**Kick-off: DJ pig musical toy**

A brand that sells toys online wants a battery-powered floor toy for children of three and up: a pig in headphones behind a mixing desk with two record discs. Switched on, it plays tunes, flashes coloured lamps in the desk, and rolls to and fro while the pig bobs, sways and scratches one disc. Buyers judge it from a short video, so the dance must show clearly. It travels by parcel, and it must work when it is unpacked.

We plan 200,000 a year.

**Targets**
- Size: at most 120 mm wide, 155 mm long and 180 mm high at any point of the dance.
- Mass: at most 400 g with cells.
- Supply: 4.5 V from ordinary replaceable cells, 2 W in normal play, at least 3 hours on a fresh set.
- Travel: 0.05 to 0.15 m/s on a hard floor, both ways.
- Dance: the pig rises at least 5 mm and sways at least 5 degrees each way, and the disc turns at least 10 degrees under its hand.
- A child leans on the desk with 90 N: nothing breaks.
- A child holds the pig or the wheels while it runs: nothing strips or overheats.
- No finger may be crushed under the moving pig.
- The cells are reached only with a tool, and no loose screw may be left in a child's reach.
- In its parcel it survives a 1 m drop.
- EN 71-1, IEC 62115 and ASTM F963 apply.

**Our means**

We have our own tool room, moulding hall, printing and assembly lines. Regular suppliers cover die casting, textiles, turned and pressed metal, electronics, blow moulding, springs, packaging and small motors.

Please come back with a layout, the drive worked out, and a verdict on every target.

---

Directions: x to the pig's left, y to the rear, z up from the floor.

## What the toy must withstand

With cells I allow 335 g, or 3.3 N. The dancing pig is about 60 g of that, or 0.6 N. Three loads size the structure:
- 90 N on the desk;
- a hand that stalls the dance or the wheels;
- the whole toy picked up by the pig.

## Design decisions

**1. Heavy things low, between the axles.** Three AA cells lie side by side in the chassis, centred 11.5 mm above the floor. AAA cells would save room, but at 0.4 A their roughly 1 Ah lasts 2.5 hours. AA cells give about 2 Ah, or 5 hours. Driven wheels stand at y 27 and two free rollers at y -38.8. The desk flares from a 72 mm foot to a 106 mm top, which gives room for two 45.6 mm discs.

**2. One motor for dance and travel.** A second motor would add 24 g, a 20 x 15 x 25 mm can and another gear train. One 130-size motor gives 6,000 rpm at 0.6 mN m.
- Four spur stages, 3 x 3 x 3.2 x 2.5, make 72:1, so the crankshaft turns at 83 rpm.
- Two equal gears pass this to the axle. On a fitted 25 mm tyre it gives π x 25 x 83 / 60 = 109 mm/s.
- Torque available, at 60% efficiency: 0.6 x 72 x 0.6 = 26 mN m.
- Torque needed: 2 mN m to lift the pig (0.6 N x 3.5 mm) and 4 mN m to roll (a tenth of 3.3 N at 12.5 mm), plus friction.

**3. Reverse in the electronics.** A mechanical reverser needs more gears and could not follow the tune. An H-bridge on the sound board reverses the motor after a 0.3 s pause, and the dance works in either direction.

**4. Two cranks make both bob and sway.** Each crank has a 4 mm throw and lifts one push rod through a fixed leg. The rods stand 31 mm apart. Cranks in phase would only bob, and opposed cranks would only sway. I set them 60 degrees apart, one flat of the hexagon shaft.
- Bob: 2 x 4 x cos 30° = 6.9 mm.
- Sway: 2 x 4 x sin 30° = 4 mm over 31 mm, or 7.3 degrees each way.

**5. The cranks lift but never pull.** A closed connecting rod could press the pig onto a finger with 30 mN m / 4 mm = 7.5 N. Here each rod's shoe only rests on its crank pin, so the pig sinks under its own 0.6 N. When the toy is picked up by the pig, a shoulder on each rod meets the platform 8.4 mm above the rod's place in the pig's lowest pose. The cranks need 7.5 mm of that.

**6. The bob drives the scratch.** The left shoulder's axis slopes 30 degrees down into the chest. Bob and sway together would lift the hand by about 8 mm. The arm's weight keeps it on the desk, so it moves sideways instead, by about 8 x tan 32° = 5 mm, as the sway steepens the axis a little. A peg under the hand runs in a radial slot 17 mm from the disc's centre, which gives about 17 degrees. A level axis would give no such sideways swing. Stops at -19 and 3 degrees keep the slot where its funnel can catch the peg again.

**7. A clutch ahead of both outputs.** Stalled, the motor would put 2.4 x 72 x 0.6 = 104 mN m on the crankshaft. Six face dogs with 30 degree ramps, pressed by 10 N at a mean radius of 3.7 mm, slip at 10 x 3.7 x tan(30° + 8.5°) = 29 mN m when greased. Dry, I expect about 65 mN m. Two E-clips close the spring's thrust on the shaft, so it loads neither case nor cover.

**8. Rollers and axle carry a lean.** The desk's pads bear directly on the rollers' 2.8 mm trunnions. With all 90 N over one roller, each trunnion takes 45 N at 1.15 mm: 52 N mm / 2.16 mm³ = 24 MPa, which acetal bears. A lean at the desk's rear puts about 50 N on one wheel, 7 mm outside the middle of its bearing. The 2.5 mm hexagon axle then sees 350 / 1.63 = 215 MPa, so it is steel C45. From the axle the load passes through the gearbox's three screwed feet. They stand ahead of the axle and inside the wheel, so the nearest takes about 83 N, 5 mm from the gearbox's wall: 415 / 9 = 46 MPa, above ABS's roughly 40.

**9. Light through smoked parts.** The window, disc lenses and knob strip are smoked ABS. They hide the boards when the lamps are off. One board lies flat behind the window, and one hangs under the desk top.

**10. Leads stay still.** Motor, speaker, switch and both boards sit in the fixed base, so no lead crosses a moving joint. The four board connections use four plug series, so none fits a wrong socket. A fence keeps the leads off each wheel, and the lamp leads have a loop that lets the desk top lift off.

## Making it

- **Plastic pieces:** injection moulded in 34 moulds, which 200,000 a year justifies. Main walls are 1.8 mm, with draft.
- **ABS:** shells, figure, gear case and cover. Torso and head part on one upright plane, so neck and shoulder seats are half in each shell.
- **Acetal:** gears, clutch, cranks, rods, wheels and rollers, for low friction on steel and ABS. Thrust faces have 0.6 mm reliefs where a gate stub would rub.
- **TPE:** tyres, stretched over knurled rims. The wheel wells leave 0.7 mm round the fitted size.
- **Shafts:** nickel-plated hexagon bar, whose flats carry the torque.
- **Cell contacts:** stamped from 0.4 mm steel DC01 and nickel plated. Springs are coiled.
- **Bought:** motor with stall protection, 32 ohm speaker, slide switch, gear pins, clips, plugs, screws and cells.

## Assembly and service

1. Close the clutch on the crankshaft. Build the gearbox, then press on the second crank and wheel.
2. Fit contacts, speaker, switch and gearbox to the chassis.
3. With the platform upside down, screw on the legs, drop in the rods, and screw on the chassis.
4. Lay in the rollers. Fit the desk with its window, then the sound board, then the completed desk top.
5. Close the head round the headphones. Close the torso round head and arms.
6. Lower the pig over the rods and drive two hip screws from behind.
7. Load the cells. The door has two tabs and one captive screw.

The pig comes off by the two hip screws, and the desk top by four screws from below.

## Check against the brief

- **Size: met.** About 107 mm wide with the raised hand swung out, 138 mm long, about 160 mm high with the pig fully raised. The limits are 120, 155 and 180 mm.
- **Mass: met.** 335 g of the 400 g allowed, with cells, by estimate.
- **Supply: 4.5 V met; 2 W to be tested.** I expect 4.5 V x 0.4 A = 1.8 W in play, which leaves little margin. A stall draws more, up to 0.85 A.
- **Three hours: to be tested.** About 5 hours expected.
- **Speed: to be tested.** 0.11 m/s at rated motor speed. Unloaded, the motor would reach 6,000 / (1 - 0.6 / 2.4) = 8,000 rpm, or 0.145 m/s. Fresh cells at 1.6 V each make that 0.155, above the 0.15 allowed, so the sound board must limit the motor's voltage.
- **Bob and sway: met.** 6.9 mm and 7.3 degrees, where 5 and 5 are asked. At the bottom of the stroke the torso's hip bosses clear the legs by only 0.1 mm. Moulding tolerances can use that up, so the legs must end lower.
- **Scratch: to be tested.** About 17 degrees expected, less play.
- **90 N lean: not met yet.** Axle and trunnions hold by the figures above, but the gearbox's feet must be thickened and the top plate worked out. Outside its wheels and rollers the toy tips, as its tray lies too far in to stop it. At the side rim about 3.3 x 25 / 28 = 3 N is enough. The outer knobs overhang the rollers too. This stays open: wheels and rollers must stand wider apart, or the buyer be asked whether the toy may tip.
- **Held pig or wheels: to be tested.** The clutch slips well below stall torque when greased; dry, its margin shrinks.
- **Fingers: not met yet.** The gap under the belly changes from 9 to 16 mm, but only the pig's weight closes it. ASTM F963 wants a powered gap that admits a 5 mm rod to admit a 13 mm one too, so the pig must stand 4 mm higher.
- **Cells: met.** The door needs a screwdriver and keeps its screw.
- **Parcel drop and the three standards: to be tested.** The raised right arm is the part to watch. The pack, not drawn yet, must keep it clear.
- **Tunes and lamps: not shown.** Speaker and boards are placed, but the lamps and circuits aren't in the model yet.

design.py (build123d, millimetres) builds the pieces and their assembly, and ends with product, the parts list, where each made piece names the folder of its shop programs. Its other words: bodies: what moves as one, the first standing still; joins: how the copies of a body hold; joints: a tree, each at 0 in the pose drawn; stops: copies that meet at the end of a range; couples: gears, screws, belts and cables; followers: pushed along until they touch; rolls: how it runs on the floor; springs: their two ends; cables: drawn only; order: each copy with the way it comes from, and how far; show: about six seconds of the product at work; set: formed after fitting; along: threaded on before the wire is fixed; pushed: stays until it is moved on; yearly: how many are made in a year; spec: the ratings, loads, sizes and flows of such a product; turn: leaves its place by turning; drives: what moves each axis. Part 1 of 3:

FILE: design.py
"""DJ pig: a battery toy that rolls to and fro while the pig bobs, sways and scratches a disc.

Left and right are the pig's own: its left is +x, and the desk faces -y.
"""

import functools
import math
from bisect import bisect
from itertools import accumulate

from build123d import *


# Mouldings and screws
WALL = 1.8
DRAFT, PIN_DRAFT = 1, 0.6
PILOT_D, CLEAR_D, BOSS_D = 1.9, 2.6, 4.6  # for 2.3 tapping screws
WELL_D, TUBE_D = 4.9, 7.3  # a screw head's well and the tube round it
SUNK_HEAD_D = 4.4
SPIGOT = 1  # a boss enters its mate so far

# Heights above the floor
TRAY_Z, SEAM_Z, LEDGE_Z, STAGE_Z, CAP_Z = 2.5, 9, 26, 44, 69
PLATE_Z = SEAM_Z - WALL

# Desk: the left half of its outline at each height, from the front round to the back
DESK = {
    SEAM_Z: [(0, -52.5), (7, -52.5), (13, -52), (17, -51), (29, -49), (33.5, -45.5), (35.5, -40.5), (36, -35), (35.5, -29), (34, -24), (30.5, -20), (23, -17), (12, -16), (0, -16)],
    20: [(0, -55), (8, -55), (15.5, -54.5), (20, -51.2), (29, -49.5), (34, -46), (36, -41), (36.5, -35), (36, -29), (34.5, -23.5), (31, -19.5), (23, -16.5), (12, -15.5), (0, -15.5)],
    30: [(0, -58.5), (9, -58.5), (18, -57.5), (23.5, -51.8), (29.5, -50.5), (35, -46.5), (37, -41), (37.5, -35), (37, -29), (35, -23), (31.5, -19), (23, -16), (12, -15), (0, -15)],
    40: [(0, -62.5), (10, -62.5), (21, -61.5), (27, -53.8), (31.5, -52.5), (37, -48.5), (38.5, -42.5), (39, -36), (38.5, -29), (36.5, -23), (32.5, -18), (24, -14.5), (12, -14), (0, -14)],
    45: [(0, -65), (11, -64.5), (22.5, -63.5), (29.5, -58.5), (35, -55.5), (40, -50.5), (41.5, -44), (41.5, -37), (41, -29), (39, -22.5), (34, -17), (25, -13), (12, -12.5), (0, -12.5)],
    52: [(0, -66.5), (12, -66.5), (24.5, -65), (33.5, -63), (41, -59), (45.5, -53.5), (47, -46), (47, -38.5), (46.5, -29), (44, -21), (38, -14.5), (27, -10), (12, -10), (0, -10)],
    60: [(0, -67.5), (13, -67.5), (26.5, -66), (36, -64.5), (44, -61), (49, -55), (50.5, -47.5), (50.5, -39.5), (51, -29), (48.5, -19), (41.5, -11), (28, -6), (12, -7.5), (0, -8)],
    CAP_Z: [(0, -68.5), (14, -68), (29, -66.5), (38, -65), (46, -62), (51, -56), (52.5, -48), (52, -40), (53, -28), (51, -18), (43, -8), (28, -3), (12, -5.5), (0, -6.5)],
}
DESK_RUN = [0, 10, 22, 30, 39, 46, 53, 60, 68, 77, 86, 98, 112, 124]  # distance along the outline
CREASE_POINT, CREASE_FADE = 3, (40, 52)  # the facet beside the window, and the heights between which it runs out
GROOVE_POINT, GROOVE_TOP, GROOVE_R, GROOVE_DEEP = 4, 42, 0.35, 0.25
WINDOW_Z, WINDOW_TOP_X, WINDOW_FOOT_X = 13, 29, 13
WINDOW_PROUD, WINDOW_LAP, RELIEF = 0.3, 2, 0.45
WINDOW_RIB_PITCH, WINDOW_RIB_Z = 13.5, 64.5
STARS, NOTES, CLEF = [(-12, 58), (10, 40.5)], [(15, 54, 200), (-14, 40, 150)], (1.5, 24)
CAP_SCREWS = [(47, -49.5), (42, -15)]
CAP_SCREW_Z = 64
FOOT_SCREW, SIDE_SCREW = (13, -39.3), (32, -28.5)
SILL_Y, GUSSET_X, GUSSET_RIB = -44, 9.5, 6

# Desk top
DISC_X, DISC_Y, DISC_Z = 28, -28, 77.4
DISC_R, LENS_R, RIM_R, RIM_HIGH = 22.8, 14, 24.3, 0.5
DIMPLE_Z, DIMPLE_R = 5.5, 1.5
TOP_Z, TOP_SLOPE, TOP_EDGE = 76.6, 1.8, 1.2
POST_D, POST_LONG, BUSH_HIGH, DISC_GAP = 4.6, 4.4, 3.3, 0.6  # a lens's pivot, on whose bush the disc hangs clear of its pad
LIGHT_R, LIGHT_D = 7.6, 6
STOP_R, STOP_D, DISC_STOPS = 18, 2.4, (-19, 3)  # the pin under each disc, and how far the left one turns
KNOBS, KNOB_D, KNOB_HIGH = [(42, -57), (23, -61)], 7.4, 3
ARROW_Y, ARROW_GAP, ARROW = -59.5, 0.6, [(-3.5, 0), (3.5, 0), (3.5, 2.2), (0, 5.4), (-3.5, 2.2)]
FADER_Y, FADER_LONG, CROSS_Y, CROSS_LONG = -29, 17, -12.5, 11
DIALS, DIAL_EARS = [(12.5, -61, 0), (32.5, -59.5, 17)], 34  # each dial with the way that its two ears straddle
GRILLE, GRILLE_PITCH = (47, -49.5), 1.5
FAN_Y, FAN_RADII, FAN_REAR = -33, [12, 14, 16, 18, 20], -39.8
ENGRAVE = 0.25
STRIP_THICK, LAMP_SCREW, LAMP_Z = 1.4, (12, -51), 62

# Platform
BASE_X, BASE_FRONT, BASE_REAR = 33, -22, 69
STAGE_X, STAGE_REAR = 29, 57.5
RISE_Y, RISE_R = 4, 12
RIB_Y, RIB_PITCH, RIB_D, RIB_TOP = 33.5, 14.5, 4.2, 39
PLATFORM_SCREWS = [(27, 63, 11.2), (18, 7, 30)]  # each at the top of its tube
FENCE_X, FENCE_REAR, FENCE_TOP = 27.2, 40.5, 23.5

# Battery box for three IEC LR6 (AA) cells
TRAY_X, TRAY_FRONT = 29.5, -46
CELL_D, CELL_LONG, CELL_PITCH, CELL_Y, CELL_Z = 14.3, 50.3, 14.7, -9.5, 11.5
BAY_X, BAY_HALF, BAY_TOP, BAY_WALL = 27.8, 22.3, 19, 1.5
BAY_FRONT, BAY_REAR, ROOF_Z = CELL_Y - BAY_HALF, CELL_Y + BAY_HALF, BAY_TOP + BAY_WALL
CRADLE_X, CRADLE_D = 21.7, 14.54  # takes the largest LR6 cell
DOOR_TOP, DOOR_SCREW, DOOR_SEAT, VALLEY_RIB, EDGE_RIB = 4.2, (0, -37.3), 5, 8.4, 7
TAB_X, TAB_WIDE, TAB_THICK, TAB_LAP, TAB_Y = 14.7, 4.6, 1.6, 1.6, BAY_REAR + BAY_WALL + 0.2
CAPTIVE_LONG, CAPTIVE_WAIST, RETAINER_Z = 14, 8.2, PLATE_Z - 0.7  # the screw backs out 6.2 freely, and its thread is 5.8 long
CONTACT_X, CONTACT_THICK, CONTACT_WIDE, CONTACT_HIGH, CONTACT_BAR = 27.5, 0.4, 9, 12, 2
TAG_WIDE, TAG_BEND, TAG_R, GUARD, LIP = 3, 0.5, 0.2, 0.9, 1.1
RAMP_LONG, RAMP_BEND, RAMP_R, RAMP_ANGLE = 2.7, -CONTACT_HIGH - 0.4, 0.4, 18  # a contact's lead-in tongue
CELL_SPRING = dict(wire=0.45, outer=4.8, active_coils=3, free_length=6.5, fitted_length=2 * (CONTACT_X - CONTACT_THICK) - CELL_LONG)
SPEAKER_Y, SPEAKER_D, SPEAKER_Z, SPEAKER_RIM, SPEAKER_CLAMP = 53, 27, 12.7, 2.2, 30
SWITCH, SWITCH_Z, SWITCH_EARS, SWITCH_THROW = (22, 50.5), 14.5, 15, 3  # SS-12F15 slide switch
BOARD_THICK, BOARD_CORNER, BOARD_HOLE_D = 1.6, 2, 2.7
SOUND_SIZE, SOUND_AT, SOUND_SCREW = (56, 25), (0, -35.5, 27.5), (24, -29)
LAMP_SIZE, LAMP_Y = (66, 28), -43

# Plugs, a series for each job so that none fits another's socket: poles, pitch, the header's length, width and height, and the mated height
PLUGS = {"Supply": (2, 2.5, 7.5, 3.8, 6, 8.1), "Motor": (2, 2, 5.9, 4.5, 6, 8), "Speaker": (2, 1.25, 4.25, 3.2, 4.2, 5.7), "Lamp": (4, 1.5, 7.5, 3.5, 4.5, 5.6)}

# Gear train, 72:1; a gear is (teeth, module), and places are (y, z)
PINION, CLUSTER_WHEEL, THIRD_WHEEL = (10, 0.5), (30, 0.5), (32, 0.5)
THIRD_PINION, CLUTCH_GEAR, OUTPUT_GEAR = (12, 0.6), (30, 0.6), (20, 0.75)
BACKLASH, CENTRE_PLAY = 0.06, 0.1
PIG_Y = 33.5
TYRE_D, AXLE_Y, TRAIN_Z = 24, 27, 31
centres = lambda a, b: a[1] * (a[0] + b[0]) / 2 + CENTRE_PLAY
AXLE = (AXLE_Y, TYRE_D / 2)
CRANK = (PIG_Y, AXLE[1] + math.sqrt(centres(OUTPUT_GEAR, OUTPUT_GEAR) ** 2 - (PIG_Y - AXLE_Y) ** 2))
THIRD = (PIG_Y - math.sqrt(centres(THIRD_PINION, CLUTCH_GEAR) ** 2 - (TRAIN_Z - CRANK[1]) ** 2), TRAIN_Z)
SECOND = (THIRD[0] - centres(PINION, THIRD_WHEEL), TRAIN_Z)
FIRST = (SECOND[0] - centres(PINION, CLUSTER_WHEEL), TRAIN_Z)
MOTOR = (FIRST[0] - centres(PINION, CLUSTER_WHEEL), TRAIN_Z)
SHAFTS = [FIRST, SECOND, THIRD]
CASE_X, COVER_X, CASE_WALL, CASE_HALF, CASE_FRONT, CASE_REAR, END_PLAY = -3, 9, 1.5, 10.5, -18.4, 45.2, 0.15
FLOOR_X, LOBE_R = CASE_X + CASE_WALL, 10.2
GEAR_WIDE, FIRST_X, SECOND_X, THIRD_X = 1.8, 6.9, 4.6, FLOOR_X + 2 * END_PLAY
CLUSTER_LONG, CLUSTER_HUB, PINION_WIDE, PINION_HUB = SECOND_X - THIRD_X, 3.7, 2.5, (5, 4)
OUTPUT_X, OUTPUT_WIDE, OUTPUT_RECESS, SLEEVE_X, SLEEVE_D = 4.8, 3.8, 9, -0.3, 5
CASE_SCREWS = [(CASE_FRONT + 3.5, 24), (CASE_FRONT + 3.5, 38), (16.6, 20.7), (36.5, 38)]
LUGS, LUG_THICK = [(-8, 19.3, 15), (15.5, 19.3, 15), (15.5, -3, 25.5)], 3
PIN_D, PIN_LONG, PIN_RUN, PIN_PRESS = 2, 16, 2.15, 1.98  # ISO 2338 pins
HEX, HEX_SLIP, HEX_PRESS, SHAFT_CHAMFER = 2.5, 2.6, 2.4, 0.4  # across the flats of a shaft, of its bores and of their crush ribs
CLIP_X, CLIP_D, CLIP_THICK, GROOVE_D = 6.3, 4.5, 0.5, 1.9  # DIN 6799 E-clips
HUB_D, HUB_RUN, BEARING_D = 4.8, 5, 7
MOTOR_D, MOTOR_FLATS, MOTOR_LONG, MOTOR_BOSS, MOTOR_HOLES, MOTOR_SHAFT = 20.4, 15.4, 25.1, 6.15, 12.4, 11.8  # 130 motor
WHEEL_X, WHEEL_WIDE, WHEEL_RIM, HUB_X, THRUST_X, AXLE_END = 20, 6, 20, 14, 18, 23
TYRE_STRETCH, KNURLS = 0.8, 18
FITTED_TYRE_D, TYRE_ROOM = 25, 0.7  # a tyre once it is stretched over its knurl, and the room round it
ROLLER_X, ROLLER_Y, ROLLER_D = 24, -38.8, 10
ROLLER_WIDE, TRUNNION_D, TRUNNION_LONG = 4, 2.8, 1.9
GATE_RING, ROLLER_GATE = 0.3, 1.2  # the gate round the end of a gear's bore, and that on the end of a trunnion
GATE_ROOM, GATE_DEEP = 0.25, 0.6  # a thrust face is relieved beside and under what is left of such a gate
HEX_CORNERS = HEX_SLIP / math.cos(math.radians(30))

# Overload clutch on the crankshaft, ahead of both dance and wheels. It slips at 30 mN m greased and at 65 mN m dry.
DOGS, DOG_HIGH, DOG_GAP, DOG_RAMP, DOG_RADII = 6, 0.6, 0.7, 30, (2.9, 4.5)
CLUTCH_WIDE, CLUTCH_NOSE, CLUTCH_BORE, CLUTCH_TRAVEL, SEAT_THICK = 2.5, 1.5, SLEEVE_D + 0.25, 0.7, 1.1
CLUTCH_X, SPRING_X = OUTPUT_X - DOG_GAP - CLUTCH_WIDE, SEAT_THICK - CLIP_X
NOSE_X, DRUM_X, DRUM_D = CLUTCH_X - CLUTCH_NOSE, -7.2, 9.4
CLUTCH_SPRING = dict(wire=0.7, outer=7.5, active_coils=3, free_length=9.8, fitted_length=NOSE_X - SPRING_X)  # 10 N

# Dance: two cranks one flat apart lift two rods, whose mean is the bob and whose difference is the sway
THROW, PHASE, CRANK_PIN_D, CRANK_X, CRANK_THICK, CRANK_R = 4, 60, 3, 10.7, 1.8, 7.5
CRANK_HUB_X, CRANK_HUB_D, CRANK_END = 7, 5.6, 11.5
LEG_X, LEG_TOP, HIP_Z = 15.5, 70, 73
HIP_RIB_HIGH, HIP_WING, HIP_SEAT, HIP_SCREW_LONG, HIP_EYE, HIP_SLOT = 5, 4.6, 8, 16, 2.42, 0.3
HIP_RELIEF = 0.25  # a rod's eye is this much higher above its screw, so that screw and nose can't pinch its wall
LEG_HOLE, LEG_ARCH_Z, LEG_ARCH_D = (8.8, 7.2), 57.5, 11
ROD_WIDE, ROD_THICK, ROD_LIFT, SHOE_LONG, SHOE_HIGH, SLIDE_PLAY = 5, 5, 8.4, 12, 3, 0.12
CHEEK = ROD_THICK / 2 + SLIDE_PLAY
SHOE_Z = CRANK[1] - THROW * math.cos(math.radians(PHASE / 2)) + CRANK_PIN_D / 2
TOE_SCREW, HEEL_SCREW = -7.8, 5.1

# Pig: rows are (along, across from, across to, front, back, fullness, parting)
LEG = [(0, -7.8, 7.8, -14, 7.8, 2), (4, -7.4, 7.4, -13, 7.4, 2), (7, -6.7, 6.7, -10.6, 6.7, 2), (9, -6.2, 6.2, -7.6, 6.2, 2), (12, -6, 6, -6, 6, 2), (LEG_TOP - STAGE_Z, -5.6, 5.6, -5.6, 5.6, 2)]
TORSO = [(53, -27, 27, -27.5, 25, 2.4, 0), (72, -27.5, 27.5, -28.5, 25.5, 2.4, 0), (81, -27, 24.5, -27.5, 24.5, 2.4, 0), (88, -25.5, 22.5, -25, 23, 2.3, 0), (99, -21, 21, -20, 20, 2, 0)]
BELLY_DOME, CROWN_DOME = 13, 17.5
HEAD = [(-5, -18.5, 18.5, -18.5, 18.5, 2, 0), (-1, -23, 23, -23, 23, 2.1, 0), (5, -27, 27, -26, 26, 2.2, 0), (11, -27.5, 27.5, -27, 27, 2.3, 0), (19, -26, 26, -26.5, 26.5, 2.4, 0), (24, -25, 25, -25.5, 25.5, 2.3, 0), (44, -24.5, 24.5, -24.5, 24.5, 2.3, 0)]
HEAD_AT, HEAD_LEAN = (1, 0, 100), 5
CHIN_Z, COLLAR_R, COLLAR_THICK, COLLAR_DIP = -3.2, 24, 4, 1.5
NECK_R, NECK_FLANGE = 12, 14
TORSO_SCREWS, HEAD_SCREWS = [(-22.5, 0, 75.5), (8, -10, 85)], [(-12, -8, 28), (12, -8, 28)]
SNOUT_Z, SNOUT_SEAT, SNOUT_SIZE, SNOUT_HIGH, NOSTRIL_X = 16, -25.3, (8.5, 7.2), 7.5, 2.8
EAR, EAR_TILT, EAR_R = (26, 21.5), 10, 10.4
EAR_PEG, EAR_PEG_LONG = BOSS_D, 2.8
BAND_Z, BAND_R, BAND_SIZE, PAD_SIZE, PAD_ANGLE, PAD_DENTS, STALK_D = 21.5, 27.9, (3.2, 7), (4.4, 10), 36, [-20, 0, 20], 4
TONGUE = (2.4, 5)
CUFF, CUFF_ANGLE = (-32.7, 105), 40
STUB_D, STUB_LONG, STUB_TAPER, STUB_PEG = 8.4, 10, 5, (6, 2.4, 4.9)  # the right forearm's spigot; its pegs' place, diameter and reach
RIGHT_SLEEVE = [(-22, -3, 5, -6.5, 6.5, 2, 0), (-13, -4.4, 5.2, -6.6, 6.6, 2, 0), (-5, -5.5, 5.5, -6.4, 6.4, 2, 0), (-0.5, -6, 5.9, -6, 6, 2, 0)]
RIGHT_ARM = [(0, -4.8, 4.8, -4.8, 4.8, 2, 0), (4.5, -4.3, 4.7, -4.4, 4.4, 2, 0), (10, -3, 4.3, -3.4, 3.4, 2, 0), (14, -4.4, 5.4, -3.3, 3.3, 2.3, 0), (20.5, -4.4, 5.4, -3.1, 3.1, 2.3, 0)]
CURLS, FOREFINGER, RIGHT_THUMB = [(18.4, 1), (17.8, -1.1), (16.8, -3.1)], [(17, 3.2), (24.5, 5)], [(13.5, 3.6), (17.4, 8.2)]
SHOULDER, ARM_DROOP, SLEEVE_LONG = (29.6, 87), 5, 22
SOCKET_D, SOCKET_TAPER, LEFT_CORE = 9.6, 3, Vector(-1, 0.39, 0)
# The left shoulder's axis slopes down into the chest, so that the bob swings the hand sideways, along the disc's track: 17 degrees of scratch
SHOULDER_TILT, SHOULDER_STOPS = 30, (-15, 15)
LAND, JOURNAL_D, JOURNAL_END, FLANGE_D, FLANGE_THICK = 6.3, 8.6, 9.3, 11, 2.4  # from the shoulder along its axis
STEM_D, STEM_END, STOP_LUG = 3.4, 36, (5, 8.5)  # the lug's width and reach
LEFT_SLEEVE = [(-7, -5.5, 5.5, -6.3, 6.3, 2.1, 0), (3, -5.6, 5.6, -6.4, 6.4, 2.1, 0), (12, -5.6, 6.2, -6.6, 6.6, 2.1, 0), (SLEEVE_LONG - 0.5, -6.5, 6.5, -6.5, 6.5, 2, 0)]
LEFT_ARM = [(0, -6, 5.5, -5.5, 5.5, 2, 0), (6, -8.6, 3.2, -5.2, 5.2, 2, 0), (12, -11, -0.8, -4.2, 4.2, 2, 0), (16.5, -12.4, -3.8, -2.8, 3.4, 2, 0), (20.5, -14.8, -4.4, -2, 3.2, 2.4, 0), (25.5, -15.4, -5, -1.7, 2.8, 2.4, 0)]
FINGERS, LEFT_THUMB = [(23.5, -6.8), (25, -9.3), (25.6, -11.8), (25, -14.2)], [(19, -12), (21.5, -15.6)]
PEG, PEG_D = (18.6, -13.4), 3
SLOT_RADII, SLOT_WIDE, SLOT_FUNNEL = (16.4, 17.5), 3.5, 1.1

UP, DOWN, ACROSS, BACK = Vector(0, 0, 1), Vector(0, 0, -1), Vector(1, 0, 0), Vector(0, 1, 0)
UPRIGHT = Plane((0, 0, 0), (0, 0, 1), (0, 1, 0))  # rows run up, the parting is y = 0
TOP = Plane((0, 0, TOP_Z - DISC_Y * math.tan(math.radians(TOP_SLOPE))), ACROSS, UP.rotate(Axis.X, TOP_SLOPE))
PLATFORM_FRONT = Plane((0, BASE_FRONT - 0.5, SEAM_Z), ACROSS, BACK.rotate(Axis.X, -DRAFT))
HEAD_PLACE = Location(HEAD_AT, (0, HEAD_LEAN, 0))
RAISED = Plane((CUFF[0], 0, CUFF[1]), Vector(0, 0, 1).rotate(Axis.Y, -CUFF_ANGLE), (0, 1, 0))
PIG = Location((0, PIG_Y, 0))
SHOULDER_AXIS, ARM_WAY = ACROSS.rotate(Axis.Y, -SHOULDER_TILT), -BACK.rotate(Axis.X, ARM_DROOP)
LOWERED = Plane((SHOULDER[0], PIG_Y, SHOULDER[1]), ARM_WAY, ARM_WAY.cross(SHOULDER_AXIS))
ELBOW = Plane(LOWERED.origin + ARM_WAY * SLEEVE_LONG, ARM_WAY, UP.rotate(Axis.X, ARM_DROOP))
PIVOT = Plane((SHOULDER[0], 0, SHOULDER[1]), LOWERED.z_dir, -SHOULDER_AXIS).location  # in the torso: z runs inward, x toward the stop lug
PEG_BALL = Vector(*PEG, DISC_Z - DISC_GAP + PEG_D / 2)


def slope(angle):
    return math.tan(math.radians(angle))


def both(*spots):
    """Each spot and its mirror image across x = 0."""
    return [(side * x, *rest) for x, *rest in spots for side in (-1, 1)]


def cone(at, way, length, d, draft=0.0):
    """A pin of diameter d at its start, that grows along its way by the draft."""
    plane = Plane(at, z_dir=way)
    return Solid.make_cone(d / 2, d / 2 + length * slope(draft), length, plane) if draft else Solid.make_cylinder(d / 2, length, plane)


def pilot(at, way, length):
    """The hole for a tapping screw, from its mouth."""
    return cone(at, way, length, PILOT_D, -PIN_DRAFT)


def block(x0, x1, y0, y1, z0, z1):
    return Solid.make_box(abs(x1 - x0), abs(y1 - y0), abs(z1 - z0), Plane((min(x0, x1), min(y0, y1), min(z0, z1))))


def drafted(sketch, way, length, draft=DRAFT):
    """The sketch's faces drawn along the way, narrowing by the draft."""
    faces = [f if f.normal_at().dot(way) > 0 else -f for f in sketch.faces()]
    return [Solid.extrude_taper(f, f.normal_at() * length, draft) for f in faces]


def rib(x0, x1, y0, y1, z0, z1, draft=PIN_DRAFT):
    """A block that narrows from z0 to z1."""
    root = Face.make_rect(abs(x1 - x0), abs(y1 - y0), Plane(((x0 + x1) / 2, (y0 + y1) / 2, z0)))
    return drafted(root, UP * (z1 - z0), abs(z1 - z0), draft)[0]


def capsule(a, b, r):
    """A finger from a to b with a round tip."""
    a, b = Vector(a), Vector(b)
    long = (b - a).length
    with BuildPart() as finger:
        with BuildSketch(Plane.XZ):
            with BuildLine():
                Polyline((0, long + r), (0, 0), (r, 0), (r, long))
                RadiusArc((r, long), (0, long + r), -r)
            make_face()
        revolve(axis=Axis.Z)
    return Plane(a, z_dir=b - a).location * finger.part


def puck(r, thick, edge):
    """A disc about the origin with rounded edges."""
    with BuildPart() as disc:
        Cylinder(r, thick)
        fillet(disc.edges().filter_by(GeomType.CIRCLE), edge)
    return disc.part


def curve(knots, rows, at):
    """The row at a place between the knots, on curves that never overshoot the rows."""
    steps = [b - a for a, b in zip(knots, knots[1:])]
    rates = [[(v - u) / h for u, v in zip(a, b)] for a, b, h in zip(rows, rows[1:], steps)]
    slopes = [rates[0], *([2 * p * q / (p + q) if p * q > 0 else 0 for p, q in zip(a, b)] for a, b in zip(rates, rates[1:])), rates[-1]]
    k = min(max(bisect(knots, at) - 1, 0), len(steps) - 1)
    t, h = (at - knots[k]) / steps[k], steps[k]
    return [(1 + 2 * t) * (1 - t) ** 2 * a + t * (1 - t) ** 2 * h * p + t * t * (3 - 2 * t) * b + t * t * (t - 1) * h * q for a, b, p, q in zip(rows[k], rows[k + 1], slopes[k], slopes[k + 1])]


def section(x, y0, y1, z0, z1, n, mid, draft, side):
    """An oval across X of fullness n, whose halves lean in from the parting; side keeps one half."""
    y, half, edges = (y0 + y1) / 2, (y1 - y0) / 2, []
    for high in (z1 - mid, z0 - mid):
        lean = min(draft * abs(high), 0.6 * half)
        turns = [k * math.pi / 400 for k in range(401)]
        rise = [abs(math.sin(t)) ** (2 / n) if 0 < k < 400 else 0 for k, t in enumerate(turns)]
        fine = [Vector(x, y + (half - lean * r) * math.copysign(abs(math.cos(t)) ** (2 / n), math.cos(t)), mid + high * r) for t, r in zip(turns, rise)]
        run = [0, *accumulate((b - a).length for a, b in zip(fine, fine[1:]))]
        spots = [(bisect(run, s := run[-1] * k / 12) - 1, s) for k in range(1, 12)]
        points = [fine[0], *(fine[i] + (fine[i + 1] - fine[i]) * ((s - run[i]) / (run[i + 1] - run[i])) for i, s in spots), fine[-1]]
        ways = [Vector(0, -lean, way * high).normalized() * (run[-1] / 12) for way in (1, -1)]
        edges.append(Edge.make_spline(points, ways, parameters=list(range(13)), scale=False))
    return Wire([edges[side < 0], Edge.make_line((x, y0, mid), (x, y1, mid))] if side else edges)


def dome(row, depth):
    """Rows that close an end over the depth."""
    x, y0, y1, z0, z1, n, mid = row
    y = (y0 + y1) / 2
    return [(x + depth * (1 - math.sqrt(1 - f * f)), y + (y0 - y) * f, y + (y1 - y) * f, mid + (z0 - mid) * f, mid + (z1 - mid) * f, n, mid) for f in (0.08, 0.2, 0.3, 0.4, 0.5, 0.6, 0.7, 0.8, 0.87, 0.93, 0.97, 0.99, 1)]


def body(rows, wall=0.0, start=None, end=None, side=0, at=Plane.XY, count=20):
    """A smooth solid along X through the rows, with domes of the depths start and end.

    With a wall it is the room inside, which runs past open ends and past the parting."""
    rows = [(*r[:6], r[6] if len(r) > 6 else (r[3] + r[4]) / 2) for r in rows]
    near = lambda k: (rows[max(k - 1, 0)], rows[min(k + 1, len(rows) - 1)])
    lean = lambda k, i: (near(k)[1][i] - near(k)[0][i]) / (near(k)[1][0] - near(k)[0][0])
    rows = [(r[0], *(r[i] + wall * math.hypot(1, lean(k, i)) * (1 if i % 2 else -1) for i in range(1, 5)), *r[5:]) for k, r in enumerate(rows)]
    for way, how in ((1, start), (-1, end)):
        first, *rest = rows[::way]
        first = (first[0] + way * (wall if how else -bool(wall)), *first[1:])
        rows = ((dome(first, way * (how - wall)) if how else [first]) + rest)[::way]
    knots = [0, *accumulate(math.hypot(b[0] - a[0], max(abs(v - u) for u, v in zip(a[1:5], b[1:5]))) for a, b in zip(rows, rows[1:]))]
    rows = [curve(knots, rows, knots[-1] * k / (count - 1)) for k in range(count)]
    steep = [min(math.hypot(1, max(abs(lean(k, 1)), abs(lean(k, 2)))), 4) for k in range(count)]
    return Solid.make_loft([at * section(*r[:6], r[6] - side * bool(wall) * 0.3, slope(1.5) * s, side) for r, s in zip(rows, steep)])


# ---------------------------------------------------------------- desk


def desk_points(z, inset=0.0):
    """The left half of the desk's outline at a height, moved into the wall by the inset."""
    row = lambda h: curve(list(DESK), [[v for p in points for v in p] for points in DESK.values()], h)
    spots = lambda h: [Vector(x, y, z) for x, y in zip(row(h)[::2], row(h)[1::2])]
    h = min(z, CAP_Z)
    here, above, below, points = spots(h), spots(h + 1), spots(h - 1), []
    for k, p in enumerate(here):
        along = (here[k + 1] - p).normalized() + (p - here[k - 1]).normalized() if 0 < k < len(here) - 1 else ACROSS * (-1 if k else 1)
        inward = UP.cross(along).normalized()
        points.append(p + inward * inset * math.hypot(1, (above[k] - below[k]).dot(inward) / 2))
    return points


def desk_outline(z, inset=0.0):
    points, k, edges = desk_points(z, inset), CREASE_POINT, []
    before, after = [(points[i + 1] - points[i]) / (DESK_RUN[i + 1] - DESK_RUN[i]) for i in (k - 1, k)]
    sharp = curve([0, *CREASE_FADE, 2 * CAP_Z], [[1], [1], [0], [0]], z)[0]
    arrives, leaves = [(before + after + (before - after) * way * sharp) / 2 for way in (1, -1)]
    for side in (1, -1):
        mirrored = lambda spots: [Vector(side * p.X, p.Y, p.Z) for p in spots]
        for part, ways in ((slice(k + 1), [ACROSS, arrives]), (slice(k, None), [leaves, -ACROSS])):
            edges.append(Edge.make_spline(mirrored(points[part]), mirrored(ways), parameters=DESK_RUN[part], scale=False))
    return Wire(edges)


@functools.cache
def desk_form(inset=0.0, low=SEAM_Z, high=CAP_Z):
    return Solid.make_loft([desk_outline(low + (high - low) * k / 18, inset) for k in range(19)])


def desk_room(inset):
    return desk_form(inset, SEAM_Z - 1, CAP_Z + 1)


def window_prism(grow=0.0, top=CAP_Z + 5):
    """The window's outline, drawn through the desk's front with draft."""
    grow, top = grow + 0.2, top + 0.2
    spread = (WINDOW_TOP_X - WINDOW_FOOT_X) / (CAP_Z - WINDOW_Z)
    half = lambda z: WINDOW_FOOT_X + (z - WINDOW_Z) * spread + grow
    with BuildPart() as prism:
        with BuildSketch(Plane.XZ.offset(46)) as outline:
            Polygon(*[(side * half(z), z) for side, z in ((1, WINDOW_Z - grow), (1, top), (-1, top), (-1, WINDOW_Z - grow))], align=None)
            fillet(outline.vertices().group_by(Axis.Y)[0], max(2 + grow, 0.8))
        add(drafted(outline.sketch, -BACK, 30, 0.7))
    return prism.part


def platform_notch():
    """The desk's opening for the platform."""
    return rib(-BASE_X - 0.1, BASE_X + 0.1, BASE_FRONT - 0.7, 10, SEAM_Z - 2, STAGE_Z + 0.1, DRAFT)


TRUNNIONS = [side * ROLLER_X + way * (ROLLER_WIDE / 2 + TRUNNION_LONG - 0.75) for side in (-1, 1) for way in (-1, 1)]


def roller_openings(long, low, high):
    with BuildPart() as openings:
        with BuildSketch(Plane.XY.offset(low)):
            with Locations(*both((ROLLER_X, ROLLER_Y))):
                RectangleRounded(ROLLER_WIDE + 0.8, long, 1.2)
        extrude(amount=high - low)
    return openings.solids()


def make_desk():
    seat, floor = CAP_SCREW_Z + WALL, SEAM_Z + WALL
    with BuildPart() as room:
        add(desk_room(WALL))
        # tubes round the wells of the top's screws
        add([cone((x, y, seat + SPIGOT), DOWN, 25, TUBE_D, PIN_DRAFT) for x, y in both(*CAP_SCREWS)], mode=Mode.SUBTRACT)
        add(block(-40, 40, -60, SILL_Y, 0, floor), mode=Mode.SUBTRACT)
        # ribs carry the rollers' load to the front wall
        add([rib(x - 0.72, x + 0.72, -60, ROLLER_Y + 3, floor - 0.2, floor + GUSSET_RIB) for x in TRUNNIONS], mode=Mode.SUBTRACT)
        for side in (-1, 1):  # floor gussets and the side bosses
            add(block(side * GUSSET_X, side * 40, -60, BAY_FRONT - BAY_WALL - 0.7, 0, floor), mode=Mode.SUBTRACT)
            add(rib(side * (SIDE_SCREW[0] - BOSS_D / 2 - 0.1), side * 40, SIDE_SCREW[1] - 2.4, SIDE_SCREW[1] + 2.4, SEAM_Z - 2, SEAM_Z + 8.6), mode=Mode.SUBTRACT)
    with BuildPart() as desk:
        add(desk_form())
        add(room.part, mode=Mode.SUBTRACT)
        add([window_prism(), platform_notch()], mode=Mode.SUBTRACT)
        add([cone((x, y, SEAM_Z + 8.6), DOWN, 8, BOSS_D, DRAFT) for x, y in both(FOOT_SCREW)])
        # pads that bear on the rollers' trunnions, and room for the rollers
        add([block(x - 0.75, x + 0.75, ROLLER_Y - TRUNNION_D / 2, ROLLER_Y + TRUNNION_D / 2, (ROLLER_D + TRUNNION_D) / 2 + 0.05, SEAM_Z + 0.5) for x in TRUNNIONS])
        add(roller_openings(7, SEAM_Z - 1, floor), mode=Mode.SUBTRACT)
        add([pilot((x, y, SEAM_Z), UP, 7.4) for x, y in both(FOOT_SCREW, SIDE_SCREW)], mode=Mode.SUBTRACT)
        for x, y in both(*CAP_SCREWS):
            add([cone((x, y, CAP_SCREW_Z), DOWN, 20, WELL_D, PIN_DRAFT), cone((x, y, CAP_SCREW_Z - 1), UP, 4, CLEAR_D), cone((x, y, seat), UP, 2, BOSS_D + 0.3)], mode=Mode.SUBTRACT)
        for side in (-1, 1):  # the fine line down each corner of the foot
            line = [desk_points(SEAM_Z - 1 + (GROOVE_TOP - SEAM_Z + 1) * k / 8, GROOVE_DEEP - GROOVE_R)[GROOVE_POINT] for k in range(9)]
            path = Edge.make_spline([Vector(side * p.X, p.Y, p.Z) for p in line])
            add(Solid.sweep(Face(Wire.make_circle(GROOVE_R, Plane(path @ 0, z_dir=path % 0))), path), mode=Mode.SUBTRACT)
    return desk.part


def window_form(inset):
    return desk_form(inset, SEAM_Z - 1, CAP_Z + 4)


def make_window():
    with BuildSketch(Plane.XZ.offset(50)) as figures:
        for spot in STARS:
            with Locations(spot):
                Polygon(*[Vector(0, 3.6 if k % 2 == 0 else 2).rotate(Axis.Z, 36 * k + 15) for k in range(10)], align=None)
        for x, z, turn in NOTES:
            with Locations(Location((x, z), turn - 180)):
                Ellipse(3, 2.2)
                Polygon((1.4, 0), (2.8, 0), (2.8, 5.5), (5, 4.5), (5.2, 6), (1.4, 8.5), align=None)
        with Locations(CLEF):
            Circle(4.4)
            Circle(2.9, mode=Mode.SUBTRACT)
            Rectangle(1.3, 15, rotation=-12)
            with Locations((2.7, 9)):
                Ellipse(2.4, 3.8, rotation=-25)
                Ellipse(1.1, 2.3, rotation=-25, mode=Mode.SUBTRACT)
            with Locations((-2.7, -7)):
                Circle(1.7)
    with BuildPart() as relief:
        extrude(figures.sketch, amount=25)
        add(window_form(-WINDOW_PROUD - RELIEF), mode=Mode.INTERSECT)
    with BuildPart() as flange:  # lies behind the desk's wall and the top's skirt
        add(window_prism(WINDOW_LAP, CAP_Z + WINDOW_LAP))
        add(window_form(WALL + 0.2), mode=Mode.INTERSECT)
    with BuildPart() as hollow:
        add(window_prism(-WALL, CAP_Z - WALL))
        add(window_form(WALL - WINDOW_PROUD), mode=Mode.INTERSECT)
        # three gussets under the top edge
        add([block(k * WINDOW_RIB_PITCH - 0.55, k * WINDOW_RIB_PITCH + 0.55, -80, -40, WINDOW_RIB_Z, CAP_Z) for k in (-1, 0, 1)], mode=Mode.SUBTRACT)
    with BuildPart() as window:
        add(window_prism(0, CAP_Z))
        add(window_form(-WINDOW_PROUD), mode=Mode.INTERSECT)
        add([relief.part, flange.part])
        add(hollow.part, mode=Mode.SUBTRACT)
        add(window_form(2 * WALL - 0.1), mode=Mode.SUBTRACT)
    return window.part


def cap_form(inset):
    """The desk top's outside, or with an inset the room under it."""
    low, high = CAP_Z - bool(inset), CAP_Z + 11
    with BuildPart() as form:
        add(Solid.make_loft([desk_outline(CAP_Z, inset).moved(Location((0, 0, low - CAP_Z))), desk_outline(high, inset + (high - low) * slope(1.5))], ruled=True))
        split(bisect_by=TOP.offset(-inset), keep=Keep.BOTTOM)
    return form.part


def top_z(y):
    return TOP_Z + (y - DISC_Y) * slope(TOP_SLOPE)


def arrow_outline(way, grow=0.0):
    """One of the two pointed keys in the middle of the knob row."""
    with BuildSketch() as key:
        Polygon(*[(x, ARROW_Y + way * (ARROW_GAP + y)) for x, y in ARROW[::way]], align=None)
        if grow:
            offset(amount=grow, kind=Kind.INTERSECTION)
            fillet(key.vertices(), 0.8)
    return key.sketch


def fader_outline(grow=0.0):
    with BuildSketch() as faders:
        for y, long, turn in ((FADER_Y, FADER_LONG, 90), (CROSS_Y, CROSS_LONG, 0)):
            with Locations(Location((0, y), turn)):
                Rectangle(long, 1.6 + 2 * grow)
                with GridLocations(long, 0, 2, 1):
                    Circle(1.3 + grow)
        with Locations((0, FADER_Y)):
            Circle(2.5 + grow)
        with Locations((0, CROSS_Y)):
            Rectangle(5.4 - 2 * grow, 4, mode=Mode.SUBTRACT)
    return faders.sketch


def make_desk_top():
    discs, seat = both((DISC_X, DISC_Y)), CAP_SCREW_Z + WALL
    with BuildSketch() as lines:
        with Locations((0, FAN_Y)):  # the fan of arcs between the discs
            for r in reversed(FAN_RADII):
                Circle(r + 0.3)
                Circle(r - 0.3, mode=Mode.SUBTRACT)
            with PolarLocations((FAN_RADII[0] + FAN_RADII[-1]) / 2, 3, start_angle=255, angular_range=45):
                Rectangle(FAN_RADII[-1] - FAN_RADII[0], 0.5)
        with Locations((0, FAN_REAR)):  # its border
            Rectangle(2 * DISC_X, 0.5)
        with Locations(*discs):
            Circle(RIM_R + 1.8)
            Circle(RIM_R + 1.3, mode=Mode.SUBTRACT)
        with Locations((0, FAN_Y)):
            Circle(FAN_RADII[-1] + 0.3, mode=Mode.INTERSECT)
        with Locations((0, FAN_REAR + 0.25)):
            Rectangle(2 * DISC_X, FAN_RADII[-1], align=(Align.CENTER, Align.MAX), mode=Mode.INTERSECT)
        for x, y, turn in both(*DIALS):  # mock dials, each with two dotted ears
            with Locations(Location((x, y), turn if x > 0 else 180 - turn)):
                with PolarLocations(0, 2, start_angle=-DIAL_EARS, angular_range=4 * DIAL_EARS):
                    for grow, mode in ((0.22, Mode.ADD), (-0.22, Mode.SUBTRACT)):
                        Polygon((3.4, -1.9 - grow), (6.3 + grow, -0.8 - grow), (6.3 + grow, 0.8 + grow), (3.4, 1.9 + grow), align=None, mode=mode)
                    with Locations((5.2, 0)):
                        Circle(0.35)
                for r in (4.1, 2.9):
                    Circle(r + 0.25)
                    Circle(r - 0.25, mode=Mode.SUBTRACT)
        for x, y in both(GRILLE):
            with Locations(Location((x, y), math.copysign(20, -x))):
                with GridLocations(GRILLE_PITCH, GRILLE_PITCH, 3, 5):
                    Circle(0.45)
    with BuildPart() as room:
        add(cap_form(WALL))
        add([cone((x, y, seat), UP, 12, BOSS_D, PIN_DRAFT) for x, y in both(*CAP_SCREWS)], mode=Mode.SUBTRACT)
    with BuildPart() as top:
        add(cap_form(0))
        fillet(top.faces().sort_by(Axis.Z)[-1].edges(), TOP_EDGE)
        for x, y in discs:  # a level pad with a bead round each disc
            with BuildSketch(Plane.XZ.offset(-y)):
                with BuildLine():
                    Polyline((x + DISC_R + 0.3, DISC_Z), (x, DISC_Z), (x, TOP_Z - 2), (x + RIM_R, TOP_Z - 2), (x + RIM_R, DISC_Z))
                    ThreePointArc((x + RIM_R, DISC_Z), (x + (RIM_R + DISC_R + 0.3) / 2, DISC_Z + RIM_HIGH), (x + DISC_R + 0.3, DISC_Z))
                make_face()
            revolve(axis=Axis((x, y, 0), UP))
            add(cone((x, y, DISC_Z - DISC_GAP), UP, DISC_GAP + 1, 2 * DISC_R + 0.4, 5), mode=Mode.SUBTRACT)
        add(room.part, mode=Mode.SUBTRACT)
        add([cone((x, y, seat), UP, CAP_Z - seat, BOSS_D, PIN_DRAFT) for x, y in both(*CAP_SCREWS)])
        add([pilot((x, y, seat), UP, 8) for x, y in both(*CAP_SCREWS)], mode=Mode.SUBTRACT)
        with BuildSketch(Plane.XY.offset(CAP_Z)):  # a hole keys the right disc; a slot keeps the left one where the hand's peg finds it
            with Locations((-DISC_X, DISC_Y - STOP_R)):
                Circle(STOP_D / 2 + 0.1)
            SlotArc(Edge.make_circle(STOP_R, Plane((DISC_X, DISC_Y, 0)), 270 + DISC_STOPS[0] + 1, 270 + DISC_STOPS[1] - 1), STOP_D + 0.6)
        extrude(amount=12, mode=Mode.SUBTRACT)
        for x, y in discs:  # the right screw seats on its bush, the left leaves its disc free
            low = DISC_Z - POST_LONG + (0.3 if x > 0 else 0)
            add([cone((x, y, low), UP, TOP_Z - 1 - low, POST_D + 2.8, DRAFT), cone((x, y, DISC_Z + BUSH_HIGH), DOWN, BUSH_HIGH + 1, POST_D + 2.3, DRAFT)])
            add([cone((x, y, CAP_Z), UP, 14, POST_D + 0.25), cone((x, y, TOP_Z - 1), UP, 6, POST_D + 0.25, PIN_DRAFT)], mode=Mode.SUBTRACT)
            with Locations((x, y, DISC_Z)), PolarLocations(LIGHT_R, 4):
                Cylinder(LIGHT_D / 2, 8, mode=Mode.SUBTRACT)
        for x, y in both(LAMP_SCREW):
            add(cone((x, y, LAMP_Z), UP, top_z(y) - LAMP_Z - 1, BOSS_D, PIN_DRAFT))
            add(pilot((x, y, LAMP_Z), UP, top_z(y) - LAMP_Z - WALL), mode=Mode.SUBTRACT)
        with BuildSketch(Plane.XY.offset(CAP_Z + 3)):  # openings for the knob strip
            with Locations(*both(*KNOBS)):
                Circle(KNOB_D / 2 + 0.15)
            add([arrow_outline(1, 0.15), arrow_outline(-1, 0.15), fader_outline(0.15)])
        extrude(amount=8, mode=Mode.SUBTRACT)
        with Locations(TOP.offset(0.3).location * Location((0, CROSS_Y))):  # the cross fader's knob
            add(puck(2.3, 2.6, 1.1))
        extrude(TOP.offset(-ENGRAVE) * lines.sketch, amount=0.6, mode=Mode.SUBTRACT)
    return top.part


def make_knob_strip():
    under = TOP.offset(-WALL)
    with BuildSketch() as plan:
        row = [(-x, y) for x, y in KNOBS] + [(0, ARROW_Y - 2)] + KNOBS[::-1]
        for a, b in zip(row, row[1:]):
            SlotCenterPoint(((a[0] + b[0]) / 2, (a[1] + b[1]) / 2), b, KNOB_D + 0.8)
        with Locations((0, LAMP_SCREW[1] - 3)):
            RectangleRounded(2 * LAMP_SCREW[0] + 10, 16, 4)
        with Locations((0, (CROSS_Y + LAMP_SCREW[1]) / 2)):
            Rectangle(6.4, CROSS_Y - LAMP_SCREW[1])
        with Locations((0, CROSS_Y)):
            SlotCenterToCenter(CROSS_LONG, 4.4)
    with BuildPart() as strip:
        extrude(under * plan.sketch, amount=-STRIP_THICK)
        for x, y in both(*KNOBS):
            z = top_z(y)
            with BuildSketch(Plane.XZ.offset(-y)):
                with BuildLine():
                    Polyline((x, z + KNOB_HIGH), (x, z - WALL - 0.6), (x + KNOB_D / 2, z - WALL - 0.6), (x + KNOB_D / 2 - 0.05, z + 0.6), (x + 3, z + 1.1), (x + 2.8, z + 1.9))
                    TangentArc((x, z + KNOB_HIGH), (x + 2.8, z + 1.9), tangent=(1, 0))
                make_face()
            revolve(axis=Axis((x, y, 0), UP))
        for way in (1, -1):
            with BuildPart() as key:
                add(drafted(TOP.offset(-WALL - 0.5) * arrow_outline(way), UP, WALL + 0.5 + 2.4, 3))
                fillet(key.edges() - key.faces().sort_by(Axis.Z)[0].edges(), 0.9)
        extrude(TOP.offset(-WALL - 0.5) * fader_outline(), amount=WALL + 0.5 + 0.7)
        add(capsule((0, FADER_Y, top_z(FADER_Y) - 2), (0, FADER_Y, top_z(FADER_Y) + 0.1), 2))
        for x, y in both(LAMP_SCREW):  # collars that the lamp board presses up
            add(cone((x, y, LAMP_Z), UP, top_z(y) - WALL - 0.5 - LAMP_Z, BOSS_D + 2.8, PIN_DRAFT))
            add(cone((x, y, LAMP_Z), UP, 15, BOSS_D + 0.3, PIN_DRAFT), mode=Mode.SUBTRACT)
        # the knobs are cored from below
        add([cone((x, y, top_z(y) + 1.2), DOWN, 6, 3.8, 3) for x, y in both(*KNOBS)], mode=Mode.SUBTRACT)
        add([cone((0, y, top_z(y) + 0.8), DOWN, 6, 2.2, 2) for y in (ARROW_Y + 3, ARROW_Y - 3, FADER_Y)], mode=Mode.SUBTRACT)
    return strip.part


def disc_ring(slotted):
    with BuildPart() as ring:
        with BuildSketch(Plane.XZ):
            with BuildLine():
                Polyline((DISC_R, 0.5), (DISC_R, 0), (LENS_R - 2.4, 0), (LENS_R - 2.4, 1.1), (LENS_R + 0.1, 1.1), (LENS_R + 0.1, 2.2), (LENS_R + 0.6, 2.5), (19.6, 2.1))
                RadiusArc((19.6, 2.1), (20.5, 1.4), 1.2)
                Line((20.5, 1.4), (21.3, 1.4))
                TangentArc((21.3, 1.4), (DISC_R, 0.5), tangent=(1, 0))
            make_face()
        revolve(axis=Axis.Z)
        add(cone((0, -STOP_R, 0), DOWN, DISC_GAP + WALL, STOP_D))
        if slotted:  # the left hand's peg runs in a radial slot, whose funnel catches it when the hand is let go
            with BuildSketch() as slot:
                with PolarLocations(sum(SLOT_RADII) / 2, 1, start_angle=math.degrees(math.atan2(PEG[1] - DISC_Y, PEG[0] - DISC_X))):
                    SlotCenterToCenter(SLOT_RADII[1] - SLOT_RADII[0], SLOT_WIDE)
            extrude(amount=4, mode=Mode.SUBTRACT)
            extrude(slot.sketch.moved(Location(UP * (2.3 - SLOT_FUNNEL))), amount=1.5, taper=-45, mode=Mode.SUBTRACT)
    return ring.part


def make_right_disc():
    return disc_ring(False)


def make_left_disc():
    return disc_ring(True)


def make_lens():
    with BuildPart() as lens:
        with BuildSketch(Plane.XZ):
            with BuildLine():
                Polyline((0, 5.9), (0, -POST_LONG), (POST_D / 2 - 0.03, -POST_LONG), (POST_D / 2 + 0.05, BUSH_HIGH), (4, BUSH_HIGH), (11.4, 3), (LENS_R - 1.4, 1.8), (LENS_R - 1.4, 1.1), (LENS_R, 1.1), (LENS_R, 2))
                TangentArc((LENS_R, 2), (11.8, 4.5), tangent=(0, 1))
                ThreePointArc((11.8, 4.5), (7, 4.85), (2.6, 4.9))
                TangentArc((0, 5.9), (2.6, 4.9), tangent=(1, 0))
            make_face()
        revolve(axis=Axis.Z)
        add(pilot((0, 0, -POST_LONG), UP, POST_LONG + 4.3), mode=Mode.SUBTRACT)
        with Locations((0, 0, DIMPLE_Z + DIMPLE_R)):  # a dimple in the dome's middle
            Sphere(DIMPLE_R, mode=Mode.SUBTRACT)
    return lens.part


# ---------------------------------------------------------------- base


def platform_form(inset):
    """The platform's outside, or with an inset the room under it."""
    low, front, edge = SEAM_Z - bool(inset), BASE_FRONT - 12, 0.3 if inset else 1.2
    ledge, roof, rise = LEDGE_Z - inset, STAGE_Z - inset, RISE_Y - inset
    with BuildSketch(Plane.XY.offset(low)) as skirt:
        with Locations((0, (front + BASE_REAR) / 2)):
            RectangleRounded(2 * (BASE_X - inset), BASE_REAR - front - 2 * inset, 3.5 - inset)
    with BuildSketch(Plane.XY.offset(ledge - 1)) as stage:
        with Locations((0, (STAGE_REAR - 8) / 2)):
            RectangleRounded(2 * (STAGE_X - inset), STAGE_REAR + 8 - 2 * inset, 3.5 - inset)
    with BuildPart() as step:
        add(drafted(stage.sketch, UP, roof - ledge + 1))
        fillet(step.faces().sort_by(Axis.Z)[-1].edges(), edge + 0.3 * (not inset))
    with BuildPart() as form:
        with BuildSketch(Plane.YZ) as side:
            Polygon((front - 1, low), (BASE_REAR + 1, low), (BASE_REAR + 1, ledge), (rise, ledge), (rise - 1, roof), (front - 1, roof), align=None)
            fillet(side.vertices().sort_by_distance((rise, ledge, 0))[0], RISE_R + inset)
            fillet(side.vertices().sort_by_distance((rise, roof, 0))[0], 3.5 - inset)
        extrude(amount=BASE_X + 1, both=True)
        add(drafted(skirt.sketch, UP, STAGE_Z), mode=Mode.INTERSECT)
        tops = form.faces().filter_by(lambda f: f.normal_at().Z > 0.04)
        fillet([e for e in tops.edges() if abs(e.center().X) > 20 or e.center().Y > STAGE_REAR or e.center().Y < front + 5], edge)
        add(step.part)
    return form.part


def make_platform():
    under = STAGE_Z - WALL
    with BuildPart() as platform:
        add(platform_form(0))
        for x, y in both(*[(STAGE_X - 0.2, RIB_Y + k * RIB_PITCH) for k in (-1, 0, 1)]):  # half-round ribs
            add(cone((x, y, RIB_TOP - RIB_D / 2), DOWN, RIB_TOP - RIB_D / 2 - LEDGE_Z + 0.5, RIB_D, DRAFT))
            with Locations((x, y, RIB_TOP - RIB_D / 2)):
                Sphere(RIB_D / 2, arc_size1=0, align=None)
            add(cone((x - math.copysign(WALL - 0.3, x), y, RIB_TOP - WALL - 0.5), DOWN, RIB_TOP - LEDGE_Z, 2, DRAFT), mode=Mode.SUBTRACT)  # cored from inside
        add(platform_form(WALL), mode=Mode.SUBTRACT)
        split(bisect_by=PLATFORM_FRONT)
        for (x, y, low), high in zip(PLATFORM_SCREWS, (LEDGE_Z - WALL, under)):
            add([cone(spot, UP, high - low + 0.3, BOSS_D, PIN_DRAFT) for spot in both((x, y, low))])
            add([pilot(spot, UP, high - low) for spot in both((x, y, low))], mode=Mode.SUBTRACT)
        for x, y in both((LEG_X, PIG_Y)):  # rod guide and screw holes under each leg
            add([rod_guide(x, y, under - 1), *[cone((x, y + at, under), UP, WALL, CLEAR_D) for at in (TOE_SCREW, HEEL_SCREW)]], mode=Mode.SUBTRACT)
    return platform.part


def rod_guide(x, y, z):
    return block(x - ROD_WIDE / 2 - SLIDE_PLAY, x + ROD_WIDE / 2 + SLIDE_PLAY, y - ROD_THICK / 2 - SLIDE_PLAY, y + ROD_THICK / 2 + SLIDE_PLAY, z, z + 5)


def bay_form(grow):
    """The room for the cells, grown into its walls."""
    return rib(-BAY_X - grow, BAY_X + grow, BAY_FRONT - grow, BAY_REAR + grow, TRAY_Z, BAY_TOP + grow, DRAFT * 0.8)


def tray_form(inset):
    """The outside of the shallow tray under and ahead of the cells, or with an inset the room ahead of them."""
    with BuildSketch(Plane.XY.offset(SEAM_Z if inset else PLATE_Z)) as plan:
        rear = BAY_FRONT - inset if inset else BAY_REAR + BAY_WALL
        Polygon((inset - TRAY_X, TRAY_FRONT + inset), (TRAY_X - inset, TRAY_FRONT + inset), (TRAY_X - inset, rear), (inset - TRAY_X, rear), align=None)
        fillet(plan.vertices().group_by(Axis.Y)[0], 6 - inset)
    return drafted(plan.sketch, DOWN, (SEAM_Z if inset else PLATE_Z) - TRAY_Z - inset)[0]

def tab_rooms(y0, y1, z0, z1, grow=0.25):
    """A block at each of the door's two tabs."""
    return [block(x - TAB_WIDE / 2 - grow, x + TAB_WIDE / 2 + grow, y0, y1, z0, z1) for x in (-TAB_X, TAB_X)]


def tab_wells(grow=0.0):
    """The room over each tab's ledge, open to the inside."""
    return [rib(x - TAB_WIDE / 2 - 0.35 - grow, x + TAB_WIDE / 2 + 0.35 + grow, TAB_Y - 0.1, TAB_Y + TAB_LAP + 0.4 + grow, SEAM_Z + 0.5, DOOR_TOP - 0.05 - grow) for x in (-TAB_X, TAB_X)]


def door_lobe(grow, high):
    """The door's lobe round its screw, or the chassis's pocket for it."""
    with BuildSketch(Plane.XY.offset(TRAY_Z)) as plan:
        with Locations(DOOR_SCREW):
            Circle(TUBE_D / 2 + grow)
            Rectangle(TUBE_D + 2 * grow, BAY_FRONT + 1 - DOOR_SCREW[1], align=(Align.CENTER, Align.MIN))
    return drafted(plan.sketch, UP, high - TRAY_Z)[0]


def contact_guide(side, y, way):
    """A ramped post beside a contact, with a lip over its edge. It also holds a reversed cell's flat end off the plus contact."""
    face, edge, foot = CELL_END - GUARD, CONTACT_WIDE / 2 + 0.15, BAY_TOP - CONTACT_HIGH + CONTACT_BAR + 0.2
    with BuildPart() as guide:
        add(rib(side * face, side * (BAY_X + 0.5), y + way * edge, y + way * (edge + 1.3), BAY_TOP + 0.3, foot))
        split(bisect_by=Plane((side * CONTACT_X, y, foot), z_dir=(side * 2, 0, 1)))
        add(rib(side * face, side * (CELL_END - 0.05), y + way * (edge - LIP), y + way * (edge + 0.6), BAY_TOP + 0.3, CELL_Z + 2))
    return guide.part


def tag_notches(x0=CONTACT_X - 1, x1=BAY_X + BAY_WALL, z0=BAY_TOP + TAG_BEND + 0.1):
    """The notches in the roof's edges into which the contacts' tags are bent."""
    return [block(side * x0, side * x1, y - TAG_WIDE / 2 - 0.15, y + TAG_WIDE / 2 + 0.15, z0, ROOF_Z + 1) for side in (-1, 1) for y in CELL_ROWS]


def cradles():
    """Two webs across the bay's roof, with a seat for each cell."""
    with BuildPart() as webs:
        add([rib(x - 0.6, x + 0.6, BAY_FRONT - 0.3, BAY_REAR + 0.3, BAY_TOP + 0.3, CELL_Z + 3.1) for x in (-CRADLE_X, CRADLE_X)])
        add([cone((-BAY_X, y, CELL_Z), ACROSS, 2 * BAY_X, CRADLE_D) for y in CELL_ROWS], mode=Mode.SUBTRACT)
    return webs.part


def wheel_well(side):
    """The room for a wheel with its tyre stretched on: an opening in the floor, and a recess up the bay's rear wall."""
    inner, outer, half = side * (WHEEL_X - 1.5), side * (WHEEL_X + WHEEL_WIDE + 0.8), FITTED_TYRE_D / 2 + TYRE_ROOM
    front = AXLE_Y - half - (ROOF_Z - AXLE[1]) * slope(PIN_DRAFT)
    return [block(inner, outer, BAY_REAR + BAY_WALL, AXLE_Y + half, PLATE_Z - 1, SEAM_Z + 1), rib(inner, outer, front, AXLE_Y, ROOF_Z, SEAM_Z - 0.6)]


def platform_wells(grow=0.0):
    return [cone((x, y, z - WALL + grow), DOWN, 11, WELL_D + 2 * grow, DRAFT) for x, y, z in both(*PLATFORM_SCREWS)]


def speaker_spots(angle):
    return [tuple(Vector(0, SPEAKER_Y) + Vector(SPEAKER_D / 2 + BOSS_D / 2 + 0.2, 0).rotate(Axis.Z, angle + turn))[:2] for turn in (0, 180)]


CELL_ROWS = [CELL_Y + k * CELL_PITCH for k in (-1, 0, 1)]
CELL_SIDES = [1, -1, 1]  # the side of each cell's plus
CELL_END = CONTACT_X - CONTACT_THICK
SWITCH_SCREWS = [(SWITCH[0], SWITCH[1] + side * SWITCH_EARS / 2) for side in (-1, 1)]
